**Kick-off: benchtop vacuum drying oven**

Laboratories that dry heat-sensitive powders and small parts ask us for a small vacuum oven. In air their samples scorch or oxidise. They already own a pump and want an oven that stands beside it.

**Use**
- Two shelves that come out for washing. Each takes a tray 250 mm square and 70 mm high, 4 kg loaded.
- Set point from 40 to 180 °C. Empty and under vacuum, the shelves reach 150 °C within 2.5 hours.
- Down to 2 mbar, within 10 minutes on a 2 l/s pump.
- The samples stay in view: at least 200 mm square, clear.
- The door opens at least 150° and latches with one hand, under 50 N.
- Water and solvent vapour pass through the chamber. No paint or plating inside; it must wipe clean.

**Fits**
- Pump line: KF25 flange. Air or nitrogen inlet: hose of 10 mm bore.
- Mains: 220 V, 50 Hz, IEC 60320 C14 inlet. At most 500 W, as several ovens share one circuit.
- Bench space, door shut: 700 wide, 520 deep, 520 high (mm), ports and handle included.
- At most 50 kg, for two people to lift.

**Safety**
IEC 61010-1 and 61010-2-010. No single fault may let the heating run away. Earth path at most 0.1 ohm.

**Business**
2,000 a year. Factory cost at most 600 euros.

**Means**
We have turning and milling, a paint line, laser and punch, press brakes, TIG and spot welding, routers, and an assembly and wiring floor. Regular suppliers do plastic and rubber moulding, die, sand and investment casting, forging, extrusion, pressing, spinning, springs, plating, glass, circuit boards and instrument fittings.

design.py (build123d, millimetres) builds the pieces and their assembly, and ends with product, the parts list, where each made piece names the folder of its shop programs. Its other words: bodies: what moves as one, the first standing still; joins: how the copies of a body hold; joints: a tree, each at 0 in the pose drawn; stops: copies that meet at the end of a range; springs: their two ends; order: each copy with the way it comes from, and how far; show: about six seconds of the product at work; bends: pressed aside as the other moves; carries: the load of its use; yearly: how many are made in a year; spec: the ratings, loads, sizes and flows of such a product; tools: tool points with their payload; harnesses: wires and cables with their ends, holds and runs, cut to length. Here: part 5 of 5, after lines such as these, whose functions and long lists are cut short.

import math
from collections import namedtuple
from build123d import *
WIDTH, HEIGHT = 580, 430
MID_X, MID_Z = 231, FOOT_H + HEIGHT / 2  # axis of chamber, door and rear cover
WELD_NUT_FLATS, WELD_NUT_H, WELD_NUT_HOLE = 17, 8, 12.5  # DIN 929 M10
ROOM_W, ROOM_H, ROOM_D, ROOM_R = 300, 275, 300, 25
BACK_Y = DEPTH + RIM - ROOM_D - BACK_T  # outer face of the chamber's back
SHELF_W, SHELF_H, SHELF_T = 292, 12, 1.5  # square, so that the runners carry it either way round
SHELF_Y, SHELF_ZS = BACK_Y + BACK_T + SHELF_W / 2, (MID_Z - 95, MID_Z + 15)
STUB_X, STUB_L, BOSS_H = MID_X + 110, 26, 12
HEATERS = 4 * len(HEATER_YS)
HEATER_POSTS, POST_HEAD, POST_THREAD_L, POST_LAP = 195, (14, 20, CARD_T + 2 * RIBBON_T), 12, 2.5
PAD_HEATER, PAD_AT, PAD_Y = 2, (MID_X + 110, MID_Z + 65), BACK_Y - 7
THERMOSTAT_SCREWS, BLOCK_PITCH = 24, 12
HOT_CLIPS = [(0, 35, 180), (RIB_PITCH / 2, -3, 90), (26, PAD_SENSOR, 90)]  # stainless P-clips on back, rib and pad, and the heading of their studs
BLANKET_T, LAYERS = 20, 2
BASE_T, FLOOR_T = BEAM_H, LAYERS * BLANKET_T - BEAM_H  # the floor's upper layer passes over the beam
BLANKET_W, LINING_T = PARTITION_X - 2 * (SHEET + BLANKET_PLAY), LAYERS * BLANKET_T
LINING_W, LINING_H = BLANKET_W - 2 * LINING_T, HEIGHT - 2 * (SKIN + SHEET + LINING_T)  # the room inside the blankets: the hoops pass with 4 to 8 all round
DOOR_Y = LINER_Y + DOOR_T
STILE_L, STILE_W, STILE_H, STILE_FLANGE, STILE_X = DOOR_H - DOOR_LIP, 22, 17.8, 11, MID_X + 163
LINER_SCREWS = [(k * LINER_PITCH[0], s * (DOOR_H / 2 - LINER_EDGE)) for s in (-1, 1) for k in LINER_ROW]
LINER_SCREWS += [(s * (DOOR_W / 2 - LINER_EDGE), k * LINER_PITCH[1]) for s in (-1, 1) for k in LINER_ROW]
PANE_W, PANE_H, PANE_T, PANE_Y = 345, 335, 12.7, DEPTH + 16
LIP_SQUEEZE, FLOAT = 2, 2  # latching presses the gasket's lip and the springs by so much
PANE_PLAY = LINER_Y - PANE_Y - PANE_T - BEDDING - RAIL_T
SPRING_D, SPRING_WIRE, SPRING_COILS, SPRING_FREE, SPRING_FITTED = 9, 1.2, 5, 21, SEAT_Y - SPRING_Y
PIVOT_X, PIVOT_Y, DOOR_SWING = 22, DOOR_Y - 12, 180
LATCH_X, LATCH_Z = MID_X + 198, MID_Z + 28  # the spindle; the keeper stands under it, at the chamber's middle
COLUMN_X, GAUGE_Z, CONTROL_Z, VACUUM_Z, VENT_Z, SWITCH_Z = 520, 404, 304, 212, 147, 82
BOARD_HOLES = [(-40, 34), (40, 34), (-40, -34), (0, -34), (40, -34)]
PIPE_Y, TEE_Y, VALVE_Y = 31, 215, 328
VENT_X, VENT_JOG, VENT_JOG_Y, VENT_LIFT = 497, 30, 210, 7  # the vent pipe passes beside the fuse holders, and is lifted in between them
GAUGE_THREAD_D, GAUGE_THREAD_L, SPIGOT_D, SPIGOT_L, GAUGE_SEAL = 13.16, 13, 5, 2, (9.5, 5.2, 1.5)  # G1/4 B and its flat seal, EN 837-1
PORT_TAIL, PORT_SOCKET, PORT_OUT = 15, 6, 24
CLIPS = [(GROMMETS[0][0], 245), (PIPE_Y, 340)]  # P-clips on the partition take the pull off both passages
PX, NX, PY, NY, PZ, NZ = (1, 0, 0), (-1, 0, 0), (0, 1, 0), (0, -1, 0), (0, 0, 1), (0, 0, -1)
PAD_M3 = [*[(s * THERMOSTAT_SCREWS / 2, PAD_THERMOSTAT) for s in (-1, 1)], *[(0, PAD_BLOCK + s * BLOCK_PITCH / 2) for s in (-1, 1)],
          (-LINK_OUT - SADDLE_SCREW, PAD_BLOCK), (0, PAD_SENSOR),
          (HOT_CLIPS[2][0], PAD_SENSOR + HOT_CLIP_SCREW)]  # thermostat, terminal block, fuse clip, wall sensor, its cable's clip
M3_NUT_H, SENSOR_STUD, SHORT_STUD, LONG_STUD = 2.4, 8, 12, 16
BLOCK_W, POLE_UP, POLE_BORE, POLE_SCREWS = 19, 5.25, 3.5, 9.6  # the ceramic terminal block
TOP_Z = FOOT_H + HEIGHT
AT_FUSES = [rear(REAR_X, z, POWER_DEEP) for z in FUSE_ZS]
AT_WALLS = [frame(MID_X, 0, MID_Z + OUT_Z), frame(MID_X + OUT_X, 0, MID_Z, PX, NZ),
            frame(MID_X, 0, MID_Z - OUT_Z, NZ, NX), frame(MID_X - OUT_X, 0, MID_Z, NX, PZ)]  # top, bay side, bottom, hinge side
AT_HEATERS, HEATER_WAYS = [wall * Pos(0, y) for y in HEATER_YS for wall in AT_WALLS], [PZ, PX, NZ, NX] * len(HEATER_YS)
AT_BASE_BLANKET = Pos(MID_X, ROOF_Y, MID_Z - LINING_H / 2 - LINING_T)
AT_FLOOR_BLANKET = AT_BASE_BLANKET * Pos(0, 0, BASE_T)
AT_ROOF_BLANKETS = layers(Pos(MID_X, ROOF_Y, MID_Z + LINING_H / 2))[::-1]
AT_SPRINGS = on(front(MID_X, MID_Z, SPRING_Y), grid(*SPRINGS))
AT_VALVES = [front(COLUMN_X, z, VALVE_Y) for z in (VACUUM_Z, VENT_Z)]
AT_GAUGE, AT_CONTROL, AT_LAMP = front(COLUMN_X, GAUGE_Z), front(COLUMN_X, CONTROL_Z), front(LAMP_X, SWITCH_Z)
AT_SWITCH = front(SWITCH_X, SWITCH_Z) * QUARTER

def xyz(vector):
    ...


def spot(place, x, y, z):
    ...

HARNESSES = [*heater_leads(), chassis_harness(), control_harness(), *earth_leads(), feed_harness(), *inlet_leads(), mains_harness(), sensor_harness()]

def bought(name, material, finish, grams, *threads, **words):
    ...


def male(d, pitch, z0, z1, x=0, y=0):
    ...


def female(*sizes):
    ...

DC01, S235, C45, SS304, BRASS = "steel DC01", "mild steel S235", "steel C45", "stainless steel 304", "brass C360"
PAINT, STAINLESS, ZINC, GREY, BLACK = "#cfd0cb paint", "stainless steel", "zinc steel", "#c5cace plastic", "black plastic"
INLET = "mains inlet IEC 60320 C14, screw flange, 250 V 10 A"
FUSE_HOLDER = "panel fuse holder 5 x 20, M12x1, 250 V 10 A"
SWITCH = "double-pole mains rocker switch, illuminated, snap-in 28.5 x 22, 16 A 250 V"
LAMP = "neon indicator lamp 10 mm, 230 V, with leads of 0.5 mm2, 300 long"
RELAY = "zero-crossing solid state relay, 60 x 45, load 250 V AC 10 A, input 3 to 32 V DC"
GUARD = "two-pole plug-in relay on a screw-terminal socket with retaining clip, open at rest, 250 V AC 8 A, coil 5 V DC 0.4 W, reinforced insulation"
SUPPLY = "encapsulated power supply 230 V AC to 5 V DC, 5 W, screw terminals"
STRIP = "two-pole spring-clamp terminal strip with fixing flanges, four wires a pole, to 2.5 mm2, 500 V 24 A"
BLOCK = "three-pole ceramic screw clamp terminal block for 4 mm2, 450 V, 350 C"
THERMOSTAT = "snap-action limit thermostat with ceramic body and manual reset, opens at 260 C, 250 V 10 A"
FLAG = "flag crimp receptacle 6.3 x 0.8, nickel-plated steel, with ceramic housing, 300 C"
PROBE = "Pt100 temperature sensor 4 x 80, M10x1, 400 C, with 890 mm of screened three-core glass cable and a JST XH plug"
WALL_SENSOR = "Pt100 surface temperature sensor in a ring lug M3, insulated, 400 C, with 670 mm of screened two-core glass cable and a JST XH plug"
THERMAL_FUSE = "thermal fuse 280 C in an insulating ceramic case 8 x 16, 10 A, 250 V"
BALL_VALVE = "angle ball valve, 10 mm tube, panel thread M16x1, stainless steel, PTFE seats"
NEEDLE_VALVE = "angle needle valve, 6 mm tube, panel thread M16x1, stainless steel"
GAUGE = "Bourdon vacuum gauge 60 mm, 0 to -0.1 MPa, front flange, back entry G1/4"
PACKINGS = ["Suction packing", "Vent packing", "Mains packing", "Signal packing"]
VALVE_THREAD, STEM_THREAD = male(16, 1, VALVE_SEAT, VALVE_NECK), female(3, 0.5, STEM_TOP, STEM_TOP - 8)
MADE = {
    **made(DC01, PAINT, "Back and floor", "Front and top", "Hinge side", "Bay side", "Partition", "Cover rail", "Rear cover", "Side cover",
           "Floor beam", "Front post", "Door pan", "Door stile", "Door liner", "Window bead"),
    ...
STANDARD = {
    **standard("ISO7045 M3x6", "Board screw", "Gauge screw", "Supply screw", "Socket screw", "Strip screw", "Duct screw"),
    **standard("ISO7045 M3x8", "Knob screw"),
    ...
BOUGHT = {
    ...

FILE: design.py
    "Cover earth stud": bought("weld stud M4 x 12, ISO 13918 PT, coppered steel", S235, "copper", 1.1, male(4, 0.7, 2, SHORT_STUD)),
    "Sensor stud": bought("weld stud M3 x 8, ISO 13918 PT, stainless A2", SS304, STAINLESS, 0.5, male(3, 0.5, 2, SENSOR_STUD)),
    "Earth washer": bought("external-tooth lock washer M4, DIN 6797 A, 4.3 x 8 x 0.5", "spring steel", ZINC, 0.1),
    "Weld nut": bought("hexagon weld nut DIN 929 M10, plain steel", S235, PAINT, 10, female(10, 1.5, -1.15, WELD_NUT_H)),
    "Valve nut": bought("thin panel nut M16x1, hexagon 19, 2.5 thick, brass", BRASS, "nickel", 2.6, female(16, 1, 0, 2.5)),
    "Inlet screw": bought("countersunk cross-recess screw ISO 7046 M3 x 10", "cold-heading steel C10C", ZINC, 0.55, male(3, 0.5, -1.7, -10)),
    "Holder nut": bought("thin panel nut M12x1, hexagon 14, 2 thick, brass", BRASS, "nickel", 1.1, female(12, 1, 0, 2)),
    "Lamp nut": bought("thin panel nut M10x0.75, hexagon 13, 2 thick, brass", BRASS, "nickel", 1.2, female(10, 0.75, 0, 2)),
    "Shoulder screw": bought("shoulder screw 6 x 20, M5, ISO 7379, 12.9", "alloy steel 42CrMo4", "blackened steel", 8.2, male(5, 0.8, -2.4, -9.5)),
    **dict.fromkeys(["Handle pin", "Cross pin"], bought("slotted spring pin ISO 8752 3 x 16, heavy duty, 6.32 kN", "spring steel", "blackened steel", 0.55)),
    "Bracket washer": bought("thick washer DIN 7349 M4, 4.3 x 12 x 1.6, stainless A2", SS304, STAINLESS, 1.2),
    **dict.fromkeys(["Lock washer", "Bracket lock washer", "Lug lock washer"],
                    bought("spring lock washer M4, DIN 127 B, 4.1 x 7.6 x 0.9, stainless", "stainless spring steel 301", STAINLESS, 0.2)),
    "Floor nut": bought("self-clinching nut M5, hardened for stainless sheet", "stainless steel 17-4PH", STAINLESS, 0.7, female(5, 0.8, 2, -0.9)),
    "Hinge bush": bought("flanged composite bush 8 x 10 x 5.5, flange 15", "mild steel strip with sintered bronze and PTFE lining", "tin-plated steel", 1.9),
    "Thrust washer": bought("shim washer DIN 988 8 x 14 x 0.5, stainless A2", SS304, STAINLESS, 0.4),
    "Wave washer": bought("wave spring washer 10 x 16 x 0.25, for 10 mm shaft, free height 1.25, 55 N at 0.85", "spring steel", "bright steel", 0.23, flexible=True),
    "Ceramic spacer": bought("steatite spacer 14 x 6.2 x 6", "ceramic steatite", "white ceramic", 2),
    "Sealing ring": bought("flat sealing ring DIN 7603 10 x 14 x 1, copper, for M10", "copper", "copper", 0.6),
    "Pane": bought("toughened glass pane 345 x 335 x 12.7, edges ground", "glass", "clear", 3670),
    "Inner glass": bought("toughened glass pane 274 x 274 x 4, edges ground, hard low-emissivity coat on one face", "glass", "clear", 750),
    "Gauge seal": bought("flat gauge sealing ring EN 837-1 for G1/4, 5.2 x 9.5 x 1.5, copper", "copper", "copper", 0.7),
    "Heater ribbon": bought("nichrome heating ribbon 2 x 0.1, 15 ohm, 27.5 V 50 W", "nichrome", "steel", 4.6, flexible=True),
    "Heater post": bought("terminal stud M3 x 12 for mica heaters, flat head 14 x 20 x 1.2, stainless A2-70", SS304, STAINLESS, 3.3,
                          male(3, 0.5, 2.5, POST_HEAD[2] + POST_THREAD_L)),
    "Post bush": bought("steatite shoulder bush 12 x 3, neck 1.5 long, for M3 in a hole of 8", "ceramic steatite", "white ceramic", 1),
    "Link tube": bought("ceramic insulating tube 6 x 4, 150 long, ends rounded", "ceramic steatite", "white ceramic", 6.4),
    "Return tube": bought("ceramic insulating tube 6 x 4, 210 long, ends rounded", "ceramic steatite", "white ceramic", 8.9),
    "Tube washer": bought("push-on fixing washer for 6 mm, 15 across, stainless", "stainless spring steel 301", STAINLESS, 0.3, flexible=True),
    "Post terminal": bought("bare ring terminal 1.5 mm2, M3, nickel-plated, 340 C", "copper", "nickel", 0.5),
    "Wall sensor": bought(WALL_SENSOR, SS304, STAINLESS, 0.6),
    "Temperature probe": bought(PROBE, SS304, STAINLESS, 25, male(10, 1, 0, -10)),
    "Elbow": bought("compression elbow, 10 mm tube, stainless steel", "stainless steel 316", STAINLESS, 62),
    "Vent elbow": bought("compression elbow, 6 mm tube, stainless steel", "stainless steel 316", STAINLESS, 48),
    "Tee": bought("compression reducing tee, 10 mm run and 6 mm branch, stainless steel", "stainless steel 316", STAINLESS, 76),
    "Gauge adapter": bought("compression gauge fitting, 6 mm tube to G1/4 female, stainless steel", "stainless steel 316", STAINLESS, 38,
                            female(GAUGE_THREAD_D, 1.337, 0, -GAUGE_THREAD_L)),
    "Vacuum valve": bought(BALL_VALVE, "stainless steel 316", STAINLESS, 195, VALVE_THREAD),
    "Vacuum ball": bought(BALL_VALVE, "stainless steel 316", STAINLESS, 20, STEM_THREAD),
    "Vent valve": bought(NEEDLE_VALVE, "stainless steel 316", STAINLESS, 190, VALVE_THREAD, female(6, 1, 12, 24)),
    "Vent needle": bought(NEEDLE_VALVE, "stainless steel 316", STAINLESS, 11, STEM_THREAD, male(6, 1, 8, 24)),
    "Gauge case": bought(GAUGE, DC01, "chrome", 100),
    "Gauge stem": bought(GAUGE, "stainless steel 316", STAINLESS, 23, male(GAUGE_THREAD_D, 1.337, 0, -GAUGE_THREAD_L)),
    "Gauge dial": bought(GAUGE, "aluminium 5052-H32", "white paint", 3.5),
    "Gauge pointer": bought(GAUGE, "aluminium 5052-H32", "black paint", 0.2),
    "Gauge glass": bought(GAUGE, "glass", "clear", 13),
    "Inlet flange": bought(INLET, "PA6 V0", GREY, 3),
    "Inlet body": bought(INLET, "PA6 V0", BLACK, 5),
    "Inlet pins": bought(INLET, "brass C260", "nickel", 4),
    "Fuse holder": bought(FUSE_HOLDER, "PA6-GF30 V0", BLACK, 5, male(12, 1, 0, -10), female(8, 1, 1, -5)),
    "Fuse cap": bought(FUSE_HOLDER, "PA6 V0", BLACK, 1, male(8, 1, 1, -4)),
    "Fuse": bought("cartridge fuse 5 x 20, T 3.15 A, 250 V", "glass", "nickel", 1),
    "Switch housing": bought(SWITCH, "PA6 V0", BLACK, 11),
    "Switch rocker": bought(SWITCH, "PC", "green plastic", 2),
    "Lamp": bought(LAMP, BRASS, "nickel", 10, male(10, 0.75, 0, -12)),
    "Lamp lens": bought(LAMP, "PC", "red plastic", 0.1),

    "Relay base": bought(RELAY, "aluminium 6061-T6", "aluminium", 20.5),
    "Relay body": bought(RELAY, "PBT-GF30 V0", BLACK, 75),
    "Relay terminals": bought(RELAY, "brass C260", "nickel", 7.6),
    "Safety relay": bought(GUARD, "PBT-GF30 V0", "orange plastic", 13),
    "Safety relay socket": bought(GUARD, "PA6 V0", "blue plastic", 28),
    "Safety relay terminals": bought(GUARD, "brass C260", "nickel", 4.5),
    "Power supply": bought(SUPPLY, "PBT-GF30 V0", BLACK, 60),
    "Supply terminals": bought(SUPPLY, "brass C260", "nickel", 3),
    "Terminal strip": bought(STRIP, "PA6 V0", "white plastic", 4),
    "Strip terminals": bought(STRIP, BRASS, "nickel", 7),
    "Ceramic block": bought(BLOCK, "ceramic steatite", "white ceramic", 16),
    "Ceramic block terminals": bought(BLOCK, BRASS, "nickel", 5, *[female(3, 0.5, POLE_UP + 5, POLE_UP + POLE_BORE / 2, k * BLOCK_PITCH, s * POLE_SCREWS / 2)
                                                                   for k in (-1, 0, 1) for s in (-1, 1)]),
    "Pole screw": bought(BLOCK, S235, "nickel", 0.4, male(3, 0.5, 0, 8)),
    "Thermostat cap": bought(THERMOSTAT, SS304, STAINLESS, 2),
    "Thermostat body": bought(THERMOSTAT, "ceramic steatite", "white ceramic", 3),
    "Thermostat tabs": bought(THERMOSTAT, DC01, "nickel", 0.7),
    "Thermal fuse": bought(THERMAL_FUSE, "copper", "nickel", 0.4),
    "Thermal fuse case": bought(THERMAL_FUSE, "ceramic steatite", "white ceramic", 2),
    "Fuse clip": bought("one-hole saddle clip 8 mm, 8 wide, M3, stainless A2", SS304, STAINLESS, 0.8),
    "Ring terminal": bought("bare ring terminal 1.5 mm2, M4, nickel-plated, 340 C", "copper", "nickel", 0.6),
    "Flag terminal": bought(FLAG, DC01, "nickel", 0.9),
    "Flag housing": bought(FLAG, "ceramic steatite", "white ceramic", 1.1),
    "Sensor clip": bought("plain P-clip 3 mm, 8 wide, M3, stainless A2", SS304, STAINLESS, 0.9),
    "Display": bought("LED display, 4 digits of 14.2 mm, red", "PC", "#501010 plastic", 8),
    "Key switch": bought("tactile switch 6 x 6 x 5, board mount", "PA6", BLACK, 0.3),
    "Duct": bought("slotted wiring duct 25 x 25 with lid, 175 long", "PVC", "grey plastic", 24),
    "Duct lid": bought("slotted wiring duct 25 x 25 with lid, 175 long", "PVC", "grey plastic", 13),
    **dict.fromkeys(PACKINGS, bought("glass-fibre needle felt strip 40 x 12.5, 85 long, 550 C", "glass fibre felt", "white felt", 6)),
    "Grommet": bought("silicone push-in grommet with lead-in cone, hole 16, bore 12, sheet 1", "silicone", "black rubber", 1),
    "Cable clip": bought("nylon P-clip 6 mm, 10 wide, M4, black", "PA6", BLACK, 0.7),
}


def copies(name, last, first=1):
    return [f"{name}-{k}" for k in range(first, last + 1)]


def ones(*names):
    return [f"{name}-1" for name in names]


def twos(name, *heaters):
    """The two copies that each of these heaters has."""
    return [copy for k in heaters for copy in copies(name, 2 * k, 2 * k - 1)]


def joined(kind, base, others):
    return [[base, other, kind] for other in others]


def paired(kind, name, base, count):
    return [[a, b, kind] for a, b in zip(copies(name, count), copies(base, count))]


PLATE_NUTS = ["Foot nut-1", *copies("Foot nut", 4, 3)]
CHASSIS_INSERTS = [*copies("Sink nut", 2), *copies("Chassis nut", 10), "Chassis earth stud-1"]
PARTITION_INSERTS = copies("Chassis standoff", 4) + copies("Clip stud", len(CLIPS)) + copies("Plate stud", 4)
JOINS = [
    # Cabinet and door: spot welds on the laps, TIG along the edges of corner plates and blocks
    *joined("weld", "Back and floor-1", ones("Front and top", "Hinge side", "Bay side", "Partition", "Cover rail", "Hinge plate") + copies("Foot plate", 3)),
    *joined("weld", "Front and top-1", [*ones("Hinge side", "Bay side", "Partition"), "Cover rail-2", *copies("Hinge plate", 2), *copies("Front post", 2)]),
    *joined("weld", "Hinge side-1", ["Foot plate-1", *copies("Hinge plate", 2)]),
    *joined("weld", "Bay side-1", copies("Foot plate", 3, 2)),
    *joined("weld", "Floor beam-1", ones("Back and floor", "Hinge side", "Partition")),
    ["Front post-2", "Weld nut-1", "weld"], ["Side cover-1", "Cover earth stud-1", "weld"],
    *joined("weld", "Door pan-1", ["Door stile-1", *copies("Hinge block", 2), *copies("Spring block", 2)]),
    *joined("weld", "Door liner-1", copies("Window bead", 4)),
    ["Rail hanger-1", "Pane rail-1", "weld"], ["Slotted hanger-1", "Pane rail-2", "weld"],
    ["Door stop-1", "Lower hinge-1", "weld"], ["Door stop-2", "Upper hinge-1", "weld"],
    # Chamber and ports: TIG, the vacuum seams from inside, hoops and ribs stitched outside
    *joined("weld", "Chamber half-1", ["Chamber half-2", *copies("Hoop half", 6), *copies("Runner", 4)[::2], *copies("Chamber lug", 4)[::2], *twos("Brace stud", 1, 4, 5, 8)]),
    *joined("weld", "Chamber half-2", [*copies("Hoop half", 6), *copies("Runner", 4)[1::2], *copies("Chamber lug", 4)[1::2], *twos("Brace stud", 2, 3, 6, 7)]),
    *paired("weld", "Chamber lug", "Lug stud", 4),
    *[[a, b, "weld"] for a, b in zip(copies("Hoop half", 3), copies("Hoop half", 6, 4))],
    *joined("weld", "Chamber back-1", [*copies("Chamber half", 2), *copies("Back rib", 2), *copies("Bracket stud", 2),
                                       *ones("Probe boss", "Chamber stub", "Vent stub", "Bonding stud", "Sensor stud")]),
    *joined("weld", "Chamber rim-1", copies("Chamber half", 2)), ["Back rib-2", "Sensor stud-2", "weld"],
    ["Pump pipe-1", "Pump port-1", "weld"], ["Barb pipe-1", "Vent barb-1", "weld"],
    # The ribbons' tails are spot-welded to the heads of their posts
    *[[f"Heater ribbon-{k}", post, "weld"] for k in range(1, HEATERS + 1) for post in twos("Heater post", k)],
    # Clinched and pressed
    *[[f"Foot plate-{k}", name, "press"] for k, name in enumerate(PLATE_NUTS, 1)],
    *joined("press", "Hinge plate-1", ["Foot nut-2", *copies("Hinge nut", 2)]),
    *joined("press", "Hinge plate-2", copies("Hinge nut", 4, 3)),
    *joined("press", "Cover rail-1", copies("Cover standoff", 2)),
    *joined("press", "Cover rail-2", copies("Cover standoff", 4, 3)),
    *joined("press", "Front and top-1", copies("Board standoff", len(BOARD_HOLES)) + copies("Gauge nut", 3)),
    *joined("press", "Bay side-1", copies("Side nut", 6)),
    *joined("press", "Partition-1", PARTITION_INSERTS),
    *joined("press", "Chassis plate-1", CHASSIS_INSERTS),
    *joined("press", "Chamber bracket-1", copies("Floor nut", 2)),
    *joined("press", "Thermostat pad-1", copies("Pad nut", len(PAD_M3))),
    ["Lower hinge-1", "Hinge bush-1", "press"], ["Upper hinge-1", "Hinge bush-2", "press"],
    *joined("press", "Latch spindle-1", ones("Handle pin", "Cross pin")),
    *paired("press", "Fuse", "Fuse cap", 2),
    *[[name, tube, "clamp"] for name, tube in zip(copies("Tube washer", 4), ones("Link tube", "Return tube") * 2)],
    # Pushed onto tabs
    *joined("press", "Thermostat tabs-1", copies("Flag terminal", 2)),
    # Ferrules, which the nuts of the compression fittings swage onto the tubes
    *joined("crimp", "Elbow-1", ones("Chamber stub", "Chamber pipe")),
    *joined("crimp", "Vent elbow-1", ones("Vent stub", "Vent pipe")),
    *joined("crimp", "Tee-1", ones("Chamber pipe", "Valve pipe", "Gauge pipe")),
    *joined("crimp", "Vacuum valve-1", ones("Valve pipe", "Pump pipe")),
    *joined("crimp", "Vent valve-1", ones("Vent pipe", "Barb pipe")),
    ["Gauge pipe-1", "Gauge adapter-1", "crimp"],
    # Glued (glass, rail liners and glazing strips with silicone adhesive), snapped, soldered
    *paired("glue", "Hinge pin", "Hinge block", 2),  # threadlocker, also on the shoulder screws
    *joined("glue", "Spring block-1", copies("Shoulder screw", 2)), *joined("glue", "Spring block-2", copies("Shoulder screw", 4, 3)),
    *joined("glue", "Pane-1", copies("Rail liner", 2)),
    *paired("glue", "Rail liner", "Pane rail", 2),
    *joined("glue", "Door pan-1", copies("Glazing strip", 4)),
    *joined("glue", "Bay blanket-1", ones(*PACKINGS)),  # with water-glass cement, which also binds the dust of the slits' cut faces
    ["Display window-1", "Bezel-1", "glue"], *joined("glue", "Back and floor-1", ones("Rating label", "Earth label")),
    ["Gasket-1", "Chamber rim-1", "snap"],
    ["Power panel-1", "Back and floor-1", "snap"], ["Switch housing-1", "Front and top-1", "snap"], *joined("snap", "Partition-1", copies("Grommet", 2)),
    *joined("solder", "Control board-1", [*copies("Display", 2), *copies("Key switch", 4)]),
]


def put(names, way=None, travel=30):
    return {"put": [names] if isinstance(names, str) else names, **({"from": list(way), "travel": travel} if way else {})}


def lead(names, *path):
    return {**put(names), "path": [list(move) for move in path]}


def stack(names, count, way, travel=30):
    return [put(copies(name, count), way, travel) for name in names]


def group(name, *steps):
    return {"group": name, "steps": list(steps)}


def heater_steps(k, way):
    covers = [f"Outer mica-{k}", f"Heater sheath-{k}", twos("Post bush", k), twos("Post nut", k)]
    element = group(f"element {k}", put(f"Mica card-{k}"), put(twos("Heater post", k), way), {**put(f"Heater ribbon-{k}"), "in_place": "wound"},
                    *[put(cover, way) for cover in covers])
    pile = [twos("Brace stud", k), f"Inner mica-{k}", f"@element {k}", *(["@pad"] if k == PAD_HEATER else []), f"Heater brace-{k}",
            *[twos(name, k) for name in ("Brace washer", "Brace nut", "Brace lock nut")]]
    return [element, *[put(names, way) for names in pile]]


def on_posts(name):
    return [put(twos(name, k, k + len(AT_WALLS)), way) for k, way in enumerate(HEATER_WAYS[:len(AT_WALLS)], 1)]


def swung_in(name, place, t, up):
    """A floor (up = 1) or roof (-1) blanket passes the rear opening aslant, and is swung flat about its edge at the partition."""
    edge = spot(place, BLANKET_W / 2, 0, t if up > 0 else 0)
    over_rail = MID_Z - up * (LINING_H / 2 - BLANKET_T) - edge.Z
    return {**lead(name, (0, 0, over_rail), (0, -5, 0), (-28, 0, 40 * up), OUT), "turn": {"at": xyz(edge), "axis": list(PY), "angle": 30 * up}}


OUT, HATCH = (0, -400, 0), (130, 0, 0)  # through the rear opening, and through the side of the bay
CABINET_STEPS = [
    put("Back and floor-1"),
    group("partition", put("Partition-1"), put(PARTITION_INSERTS, NX)),
    group("bay side", put("Bay side-1"), put(copies("Side nut", 6), NX)),
    put("@partition", PZ, 450), lead("Floor beam-1", (-20, 0, 0), (0, 0, 450)), put("Hinge side-1", NX), put("@bay side", PZ, 450),
    *[step for k, name in enumerate(PLATE_NUTS, 1) for step in (
        group(f"corner {k}", put(f"Foot plate-{k}"), put(name, PZ)), lead(f"@corner {k}", (0, 0, 30), (20 if k == 1 else -20, 0, 0), (0, 400, 0)))],
    group("lower angle", put("Hinge plate-1"), put(copies("Hinge nut", 2), NY), put("Foot nut-2", PZ)), put("@lower angle", PY, 60),
    group("lower rail", put("Cover rail-1"), put(copies("Cover standoff", 2), PY)), lead("@lower rail", (0, 5, 0), (0, 0, 450)),
    group("upper angle", put("Hinge plate-2"), put(copies("Hinge nut", 4, 3), NY)),
    group("upper rail", put("Cover rail-2"), put(copies("Cover standoff", 4, 3), PY)),
    group("front", put("Front and top-1"), put("@upper angle", NZ, 60), put("@upper rail", NZ, 60), put(copies("Front post", 2), NY),
          put("Weld nut-1", NY), put(copies("Gauge nut", 3), NY), put(copies("Board standoff", len(BOARD_HOLES)), PY)),
    put("@front", PY, 400),
    *stack(["Foot", "Foot washer", "Foot screw"], 4, NZ, 45),
    swung_in("Base blanket-1", AT_BASE_BLANKET, BASE_T, 1), swung_in("Floor blanket-1", AT_FLOOR_BLANKET, FLOOR_T, 1),
    *[swung_in(f"Roof blanket-{k}", place, BLANKET_T, -1) for k, place in enumerate(AT_ROOF_BLANKETS, 1)],
    *[lead(f"Collar blanket-{k}", (0, -25, 0), (inward, 0, 0), OUT) for k, inward in enumerate((-25, 25), 1)],
    *[lead(copy, (inward, 0, 0), OUT) for name, inward in (("Side blanket", 25), ("Bay blanket", -25)) for copy in copies(name, LAYERS)],
    put(copies("Grommet", 2), PX, 20),
]
CHAMBER_STEPS = [
    group("pad", put("Thermostat pad-1"), put(copies("Pad nut", len(PAD_M3)), PY)),
    group("chamber", put("Chamber back-1"), put("Chamber half-1", PY), put("Chamber half-2", PX), put("Chamber rim-1", PY),
          put(copies("Hoop half", 3), NX, 280), put(copies("Hoop half", 6, 4), PX, 280), put(copies("Back rib", 2), NY),
          put(["Chamber lug-1", "Chamber lug-3"], NX), put(["Chamber lug-2", "Chamber lug-4"], PX), put(copies("Lug stud", 4), PY),
          put(copies("Runner", 4), PY, 320), put([*ones("Probe boss", "Chamber stub", "Vent stub", "Bonding stud"), *copies("Bracket stud", 2), *copies("Sensor stud", 2)], NY),
          *[step for k, way in enumerate(HEATER_WAYS, 1) for step in heater_steps(k, way)],
          put(ones("Link tube", "Return tube"), NY, 240), put(copies("Tube washer", 2), NY, 120), lead(copies("Tube washer", 4, 3), (0, 40, 0), (40, 0, 40)),
          put(ones("Thermostat cap", "Thermostat body", "Thermostat tabs"), NY), put(ones("Ceramic block", "Ceramic block terminals"), NY),
          *stack(["Thermostat screw", "Block screw"], 2, NY), lead(ones("Thermal fuse", "Thermal fuse case"), (-10, 0, 0), (0, -40, 0)),
          *stack(["Fuse clip", "Fuse clip screw", "Wall sensor", "Sensor screw"], 1, NY), put(copies("Pole screw", 6), NY),
          *on_posts("Post terminal"), put(ones("Flag terminal", "Flag housing"), NY), *on_posts("Terminal nut"),
          put("Sealing ring-1", NY), put("Temperature probe-1", NY, 150), put(copies("Ceramic spacer", 4), PY)),
    put("@chamber", NY, 400), *stack(["Lug sleeve", "Lug lock washer", "Lug nut"], 4, PY),
    group("bracket", put("Chamber bracket-1"), put(copies("Floor nut", 2), PZ)), lead("@bracket", (0, -13, 0), (0, 0, 45), (0, -70, 0)),
    put(copies("Floor screw", 2), NZ, 20), *stack(["Bracket washer", "Bracket lock washer", "Bracket nut"], 2, NY, 70),
]
ELECTRIC_STEPS = [
    group("earth stud", put("Earth screw-1"), put("Lock washer-1", PY), put("Earth nut-1", PY)), put("@earth stud", NY),
    *[lead(name, (0, 55, 0), HATCH) for name in ("Earth washer-1", "Earth nut-6")],
    group("power panel", put("Power panel-1"), put(ones("Inlet flange", "Inlet body", "Inlet pins"), NY, 45),
          *stack(["Inlet screw", "Fuse holder"], 2, NY, 55), put(copies("Holder nut", 2), PY, 40)),
    put("@power panel", NY, 55), lead("Inlet strap-1", (0, 45, 0), HATCH), lead(copies("Inlet nut", 2), (0, 45, 0), HATCH),
    *[step for k in (1, 2) for step in (group(f"fuse {k}", put(f"Fuse cap-{k}"), put(f"Fuse-{k}", PY)), put(f"@fuse {k}", NY, 40))],
    group("bezel", put("Bezel-1"), put(ones("Display window", "Keypad"), NY)), put("@bezel", PY), lead(copies("Bezel screw", 4), (0, -75, 0), HATCH),
    group("board", put("Control board-1"), put(copies("Display", 2) + copies("Key switch", 4), PY)),
    lead("@board", (0, -65, 0), HATCH), lead(copies("Board screw", len(BOARD_HOLES)), (0, -65, 0), HATCH),
    put(ones("Switch housing", "Switch rocker"), PY), put(ones("Lamp", "Lamp lens"), PY, 55), lead("Lamp nut-1", (0, -65, 0), HATCH),
    group("chassis", put("Chassis plate-1"), put(CHASSIS_INSERTS, NX), put("Heat sink-1", PX), put(copies("Sink screw", 2), PX),
          put(ones("Relay base", "Relay body", "Relay terminals"), PX), put(ones("Power supply", "Supply terminals"), PX),
          put(ones("Safety relay socket", "Safety relay terminals", "Safety relay"), PX), put(ones("Terminal strip", "Strip terminals"), PX),
          *stack(["Relay screw", "Supply screw", "Socket screw", "Strip screw", "Duct"], 2, PX),
          put(copies("Duct screw", 4), PX, 40)),
    lead("@chassis", HATCH), lead(copies("Chassis screw", 4), HATCH),
]
PIPE_STEPS = [
    lead(ones("Vacuum valve", "Vacuum ball"), (0, -90, 0), HATCH), lead(ones("Vent valve", "Vent needle"), (0, -90, 0), HATCH),
    put("Dial plate-1", PY), put(copies("Valve nut", 2), PY), put(ones("Vacuum knob", "Vent knob"), PY), put(copies("Knob screw", 2), PY),
    *[lead(copies(name, 2), (0, -60, 0), HATCH) for name in ("Port washer", "Port nut")],
    group("pump port", put("Pump port-1"), put("Pump pipe-1", NX)), put("@pump port", PX, 55),
    group("vent barb", put("Vent barb-1"), put("Barb pipe-1", NX)), put("@vent barb", PX, 55),
    group("vent line", put("Vent pipe-1"), put("Vent elbow-1", NX)),
    lead("@vent line", (0, -15.5, 0), (0, 0, VENT_LIFT), (70, 0, 0), (0, 15.5, 0), (70, 0, 0), (0, 30, 0), HATCH),
    group("manifold", put("Tee-1"), put("Valve pipe-1", PY), put("Gauge pipe-1", PZ)),
    lead("@manifold", (0, -25, 0), HATCH),
    group("suction line", put("Chamber pipe-1"), put("Elbow-1", NX)),
    lead("@suction line", (0, -16, 0), (25, 0, 0), (0, 16, 0), (115, 0, 0), (0, 20, 0), HATCH),
    lead("Vent plate-1", (7.2, 0, 0), (0, 0, 17), (10, 0, 0), (0, 12, 0), (20, 0, 0), (0, 40, 0), HATCH),
    lead("Suction plate-1", (15, 0, 0), (0, 0, 35), (35, 0, 0), (0, 30, 0), HATCH), lead(copies("Plate nut", 4), HATCH),
    group("gauge", put(ones("Gauge case", "Gauge stem", "Gauge dial", "Gauge pointer", "Gauge glass")), put("Gauge seal-1", NY), put("Gauge adapter-1", NY)),
    put("@gauge", PY, 75), put(copies("Gauge screw", 3), PY),
]
UNDER_VENT = [(0, 18, 0), (0, 0, -10), (15, 0, 0), (0, 60, 0), HATCH]  # the way to the earth screw
WIRING_STEPS = [  # earth first, each nut after its terminals; then mains and sensors, their clips, the packings and the ducts' lids
    *[lead(name, *UNDER_VENT) for name in ("Lock washer-2", "Earth nut-2")],
    put(["Flag terminal-2", "Flag housing-2", "Ring terminal-1"], NY, 70), put("Lock washer-6", NY, 70), put("Bonding nut-1", NY, 70),
    *[lead(name, *UNDER_VENT) for name in ("Lock washer-3", "Earth nut-3")],
    lead("Lock washer-4", HATCH), lead("Earth nut-4", HATCH),
    put(copies("Sensor clip", len(HOT_CLIPS)), NY, 70), put([*copies("Sensor nut", 2), "Sensor screw-2"], NY, 70),
    *[lead(copies(name, len(CLIPS)), HATCH) for name in ("Cable clip", "Clip washer", "Clip nut")],
    lead(ones(*PACKINGS), (-20, 0, 0), (0, -70, 0)), lead("Duct lid-1", HATCH), lead("Duct lid-2", (8, 0, 0), (0, -60, 0), HATCH),
]
DOOR_STEPS = [
    put("Gasket-1", PY), put(copies("Shelf", 2), PY, 320),
    group("lower hinge", put("Lower hinge-1"), put("Door stop-1", PZ), put("Hinge bush-1", PZ)), put("@lower hinge", PY),
    group("upper hinge", put("Upper hinge-1"), put("Door stop-2", NZ), put("Hinge bush-2", NZ)), put("@upper hinge", PY),
    put(copies("Hinge screw", 4), PY),
    group("keeper", put("Keeper-1"), put("Keeper nut-1", NY)), put("@keeper", PY),
    group("bottom rail", put("Pane rail-1"), put("Rail hanger-1", NZ)), group("top rail", put("Pane rail-2"), put("Slotted hanger-1", PZ)),
    group("glazing", put("Pane-1"), put("Rail liner-1", NZ), put("Rail liner-2", PZ), put("@bottom rail", NZ), put("@top rail", PZ)),
    group("liner", put("Door liner-1"), put(copies("Window bead", 4), PY)),
    group("shield", put("Shield-1"), put("Glazing strip-1", PZ), put("Inner glass-1", NZ),
          *[put(name, way) for name, way in zip(copies("Glazing strip", 4, 2), (PX, NZ, NX))]),
    group("spindle", put("Latch spindle-1"), put("Cross pin-1", PX)),
    group("door", put("Door pan-1"), lead("Hinge block-1", (20, 0, 20), (0, -30, 0)), lead("Hinge block-2", (20, 0, -20), (0, -30, 0)),
          {**lead("Door stile-1", (0, 0, -15), (0, -30, 0)),
           "turn": {"at": [STILE_X - STILE_W / 2 - STILE_FLANGE, DOOR_Y, MID_Z + STILE_L / 2], "axis": list(PY), "angle": 30}},
          put(copies("Spring block", 2), NY), put("@shield", NY),
          put("Latch bush-1", PY, 40), *stack(["Bush washer", "Bush nut"], 1, NY, 40),
          put("@liner", NY), put(copies("Liner screw", len(LINER_SCREWS)), NY),
          put("@spindle", NY, 70), *stack(["Wave washer", "Handle washer", "Handle"], 1, PY), put("Handle pin-1", PX),
          *stack(["Latch cam", "Cam washer", "Cam nut"], 1, NY),
          put(copies("Pane spring", 4), NY), put("@glazing", NY), put(copies("Shoulder screw", 4), NY, 40)),
    put("Thrust washer-1", PY), lead("@door", (16, 0, 0), (0, 80, 0)), put("Hinge pin-1", NZ, 25), put("Hinge pin-2", PZ, 25),
]
CLOSING_STEPS = [
    put("Back blanket-1", NY, 50), put("Cover blanket-1", NY), put("Rear cover-1", NY), *stack(["Cover washer", "Cover screw"], 4, NY),
    group("side cover", put("Side cover-1"), *[put(name, NX) for name in ("Cover earth stud-1", "Lock washer-5", "Earth nut-5")]),
    put("@side cover", PX), put(copies("Side screw", 6), PX), put(ones("Rating label", "Earth label"), NY),
]


def joint(name, kind, base, moves, point, axis, limits, **words):
    return {"name": name, "type": kind, "on": base, "moves": moves, "at": xyz(point), "axis": list(axis), "range": list(limits), **words}


UNLATCHED, VENT_OPEN, SHELF_LOAD = {"handle": 90}, 1080, 5  # degrees; kg
SUCTION_MOUTH, VENT_MOUTH = [[STUB_X, BACK_Y + 1, z] for z in (VACUUM_Z, VENT_Z)]
VACUUM_WALLS = [*copies("Chamber half", 2), *ones("Chamber back", "Chamber rim", "Pane", "Probe boss", "Chamber stub", "Chamber pipe", "Valve pipe", "Gauge pipe",
                                                  "Vent stub", "Vent pipe", "Pump pipe", "Pump port")]

product = {
    "name": "Benchtop vacuum drying oven",
    "yearly": 2000,
    "pieces": {**MADE, **STANDARD, **BOUGHT},
    "bodies": {
        "cabinet": ["Back and floor-1"],
        "door": [*ones("Door pan", "Door stile", "Door liner", "Shield", "Inner glass", "Latch bush", "Bush washer", "Bush nut", "Wave washer"),
                 *copies("Liner screw", len(LINER_SCREWS)), *copies("Window bead", 4), *copies("Spring block", 2), *copies("Hinge block", 2),
                 *copies("Hinge pin", 2), *copies("Shoulder screw", 4), *copies("Pane spring", 4), *copies("Glazing strip", 4)],
        "pane": ["Pane-1", *copies("Pane rail", 2), *copies("Rail liner", 2), *ones("Rail hanger", "Slotted hanger")],
        "handle": ones("Handle", "Handle washer", "Latch spindle", "Handle pin", "Cross pin", "Latch cam", "Cam washer", "Cam nut"),
        "lower shelf": ["Shelf-1"],
        "upper shelf": ["Shelf-2"],
        "vacuum knob": ["Vacuum ball-1", "Vacuum knob-1", "Knob screw-1"],
        "vent knob": ["Vent needle-1", "Vent knob-1", "Knob screw-2"],
        "pointer": ["Gauge pointer-1"],
        "rocker": ["Switch rocker-1"],
        "live fuse": ["Fuse cap-1", "Fuse-1"],
        "neutral fuse": ["Fuse cap-2", "Fuse-2"],
    },
    "joins": JOINS,
    "joints": [
        joint("door", "hinge", "cabinet", "door", (PIVOT_X, PIVOT_Y, MID_Z), PZ, (0, DOOR_SWING), after=UNLATCHED, holds_by="hand"),
        joint("handle", "hinge", "door", "handle", (LATCH_X, DOOR_Y, LATCH_Z), PY, (0, 90), holds_by=["Wave washer-1", "Handle washer-1"]),
        # The pane also rocks a little on its springs, until it lies flat on the gasket
        joint("pane", "slide", "door", "pane", (MID_X, PANE_Y, MID_Z), PY, (-FLOAT, round(PANE_PLAY, 2))),
        *[joint(name, "slide", "cabinet", name, (MID_X, SHELF_Y, z), PY, (0, ROOM_D + 20), after={**UNLATCHED, "door": 120}, comes_out=True)
          for name, z in zip(("lower shelf", "upper shelf"), SHELF_ZS)],
        joint("vacuum valve", "hinge", "cabinet", "vacuum knob", AT_VALVES[0].position, PY, (0, 90), holds_by=["Vacuum valve-1", "Vacuum ball-1"]),
        joint("vent valve", "screw", "cabinet", "vent knob", AT_VALVES[1].position, PY, (0, VENT_OPEN), pitch=1, holds_by=["Vent valve-1", "Vent needle-1"]),
        joint("gauge", "hinge", "cabinet", "pointer", AT_GAUGE.position, PY, (0, 270), holds_by="load"),
        joint("switch", "hinge", "cabinet", "rocker", spot(AT_SWITCH, 0, 0, 1.1), PX, (0, 16), holds_by=["Switch housing-1", "Switch rocker-1"]),
        *[joint(name, "screw", "cabinet", name, place.position, NY, (0, 1800), pitch=1, comes_out=True)
          for name, place in zip(("live fuse", "neutral fuse"), AT_FUSES)],
    ],
    "stops": [
        *[{"joint": "door", "at": DOOR_SWING, "between": ["Door pan-1", stop]} for stop in copies("Door stop", 2)],
        *[{"joint": "handle", "at": angle, "between": ["Cross pin-1", "Latch bush-1"]} for angle in (0, 90)],
        *[{"joint": "pane", "at": -FLOAT, "between": list(pair)} for pair in zip(sorted(ones("Rail hanger", "Slotted hanger") * 2), copies("Shoulder screw", 4))],
        *[{"joint": "pane", "at": round(PANE_PLAY, 2), "between": [rail, "Door liner-1"]} for rail in copies("Pane rail", 2)],
    ],
    "bends": [["Gasket-1", "Pane-1"]],
    "springs": [{"copy": name, "from": ["pane", xyz(place.position)], "to": ["door", xyz(spot(place, 0, 0, SPRING_FITTED))]}
                for name, place in zip(copies("Pane spring", 4), AT_SPRINGS)],
    # Supply: 220 V AC, 1.85 A at the C14 inlet, through a 3.15 A fuse in each pole and the two-pole switch to the terminal strip, which feeds
    # the lamp, the power supply and the heaters.
    # Heaters, 8 x 15 ohm in series, 400 W: strip, solid state relay, safety relay, thermostat, the rear four, the front four, thermal fuse,
    # the safety relay's other pole, strip. So each end of the string has a cut-out and a contact, whichever pole is live.
    # Control: 5 V DC, 0.4 A from the power supply to the board. The board reads the probe on three wires and the wall sensor on two, and
    # switches the solid state relay and the safety relay's coil on two each.
    # Earth: a nut and a toothed washer lock the screw in the rear wall, and the inlet's wire has its own nut on it; under a third, wires go on to
    # the chamber's stud and the chassis plate, and from there to the side cover. The rear cover is earthed through its four screws.
    # All these seats are masked from the paint.
    "harnesses": HARNESSES,
    "order": CABINET_STEPS + CHAMBER_STEPS + ELECTRIC_STEPS + PIPE_STEPS + WIRING_STEPS + DOOR_STEPS + CLOSING_STEPS,
    "show": [
        {"move": {"handle": 90}, "seconds": 0.5},
        {"move": {"door": 120, "pane": -FLOAT}, "seconds": 1},
        {"move": {"upper shelf": 170, "lower shelf": 100}, "seconds": 0.7},
        {"move": {"upper shelf": 0, "lower shelf": 0}, "seconds": 0.7},
        {"move": {"door": 0, "pane": 0}, "seconds": 1},
        {"move": {"handle": 0}, "seconds": 0.5},
        {"move": {"vacuum valve": 90}, "seconds": 0.3},
        {"move": {"gauge": 265, "pane": -1.5}, "seconds": 0.7},
        {"move": {"vacuum valve": 0, "switch": 16}, "seconds": 0.3},
        {"light": True, "seconds": 0.5},
        {"move": {"switch": 0, "vent valve": VENT_OPEN, "gauge": 0, "pane": 0}, "seconds": 0.8},
    ],
    "tools": [{"on": name, "at": [MID_X, SHELF_Y, z + SHELF_H], "payload_kg": SHELF_LOAD} for name, z in zip(copies("Shelf", 2), SHELF_ZS)],
    "carries": [{"on": [name], "newtons": 10 * SHELF_LOAD} for name in copies("Shelf", 2)],
    "spec": {
        "size": [WIDTH + PORT_OUT, 461, TOP_Z],
        "grams": 42000,
        "volts": 220, "watts": 400, "range_c": [30, 200], "bake_c": 200, "mbar": 1.33,
        "hot": dict.fromkeys(copies("Heater ribbon", HEATERS), 290),  # at the end of heating up
        "vacuum": VACUUM_WALLS,
        "loads": [{"in": "Chamber half-1", "bar": -1}],
        "wetted": [*VACUUM_WALLS, *copies("Runner", 4), *copies("Shelf", 2), *ones("Gasket", "Temperature probe", "Sealing ring", "Elbow", "Vent elbow", "Tee"),
                   *ones("Gauge adapter", "Gauge seal", "Gauge stem", "Vacuum valve", "Vacuum ball", "Vent valve", "Vent needle")],
        "mates": [["Pump port-1", "KF25 flange", [WIDTH + PORT_OUT, VALVE_Y, VACUUM_Z], list(PX)],
                  ["Vent barb-1", "hose barb 10"], ["Inlet body-1", "IEC 60320 C14"]],
        "flows": [
            {"of": "air", "bar": 1, "in": SUCTION_MOUTH, "out": [WIDTH + PORT_OUT - 4, VALVE_Y, VACUUM_Z],
             "open": {"vacuum valve": 90}, "shut": {"vacuum valve": 0}, "bore": 7},
            {"of": "air", "bar": 1, "in": [WIDTH + PORT_OUT - 2, VALVE_Y, VENT_Z], "out": VENT_MOUTH,
             "open": {"vent valve": VENT_OPEN}, "shut": {"vent valve": 0}, "bore": 2},
        ],
    },
}
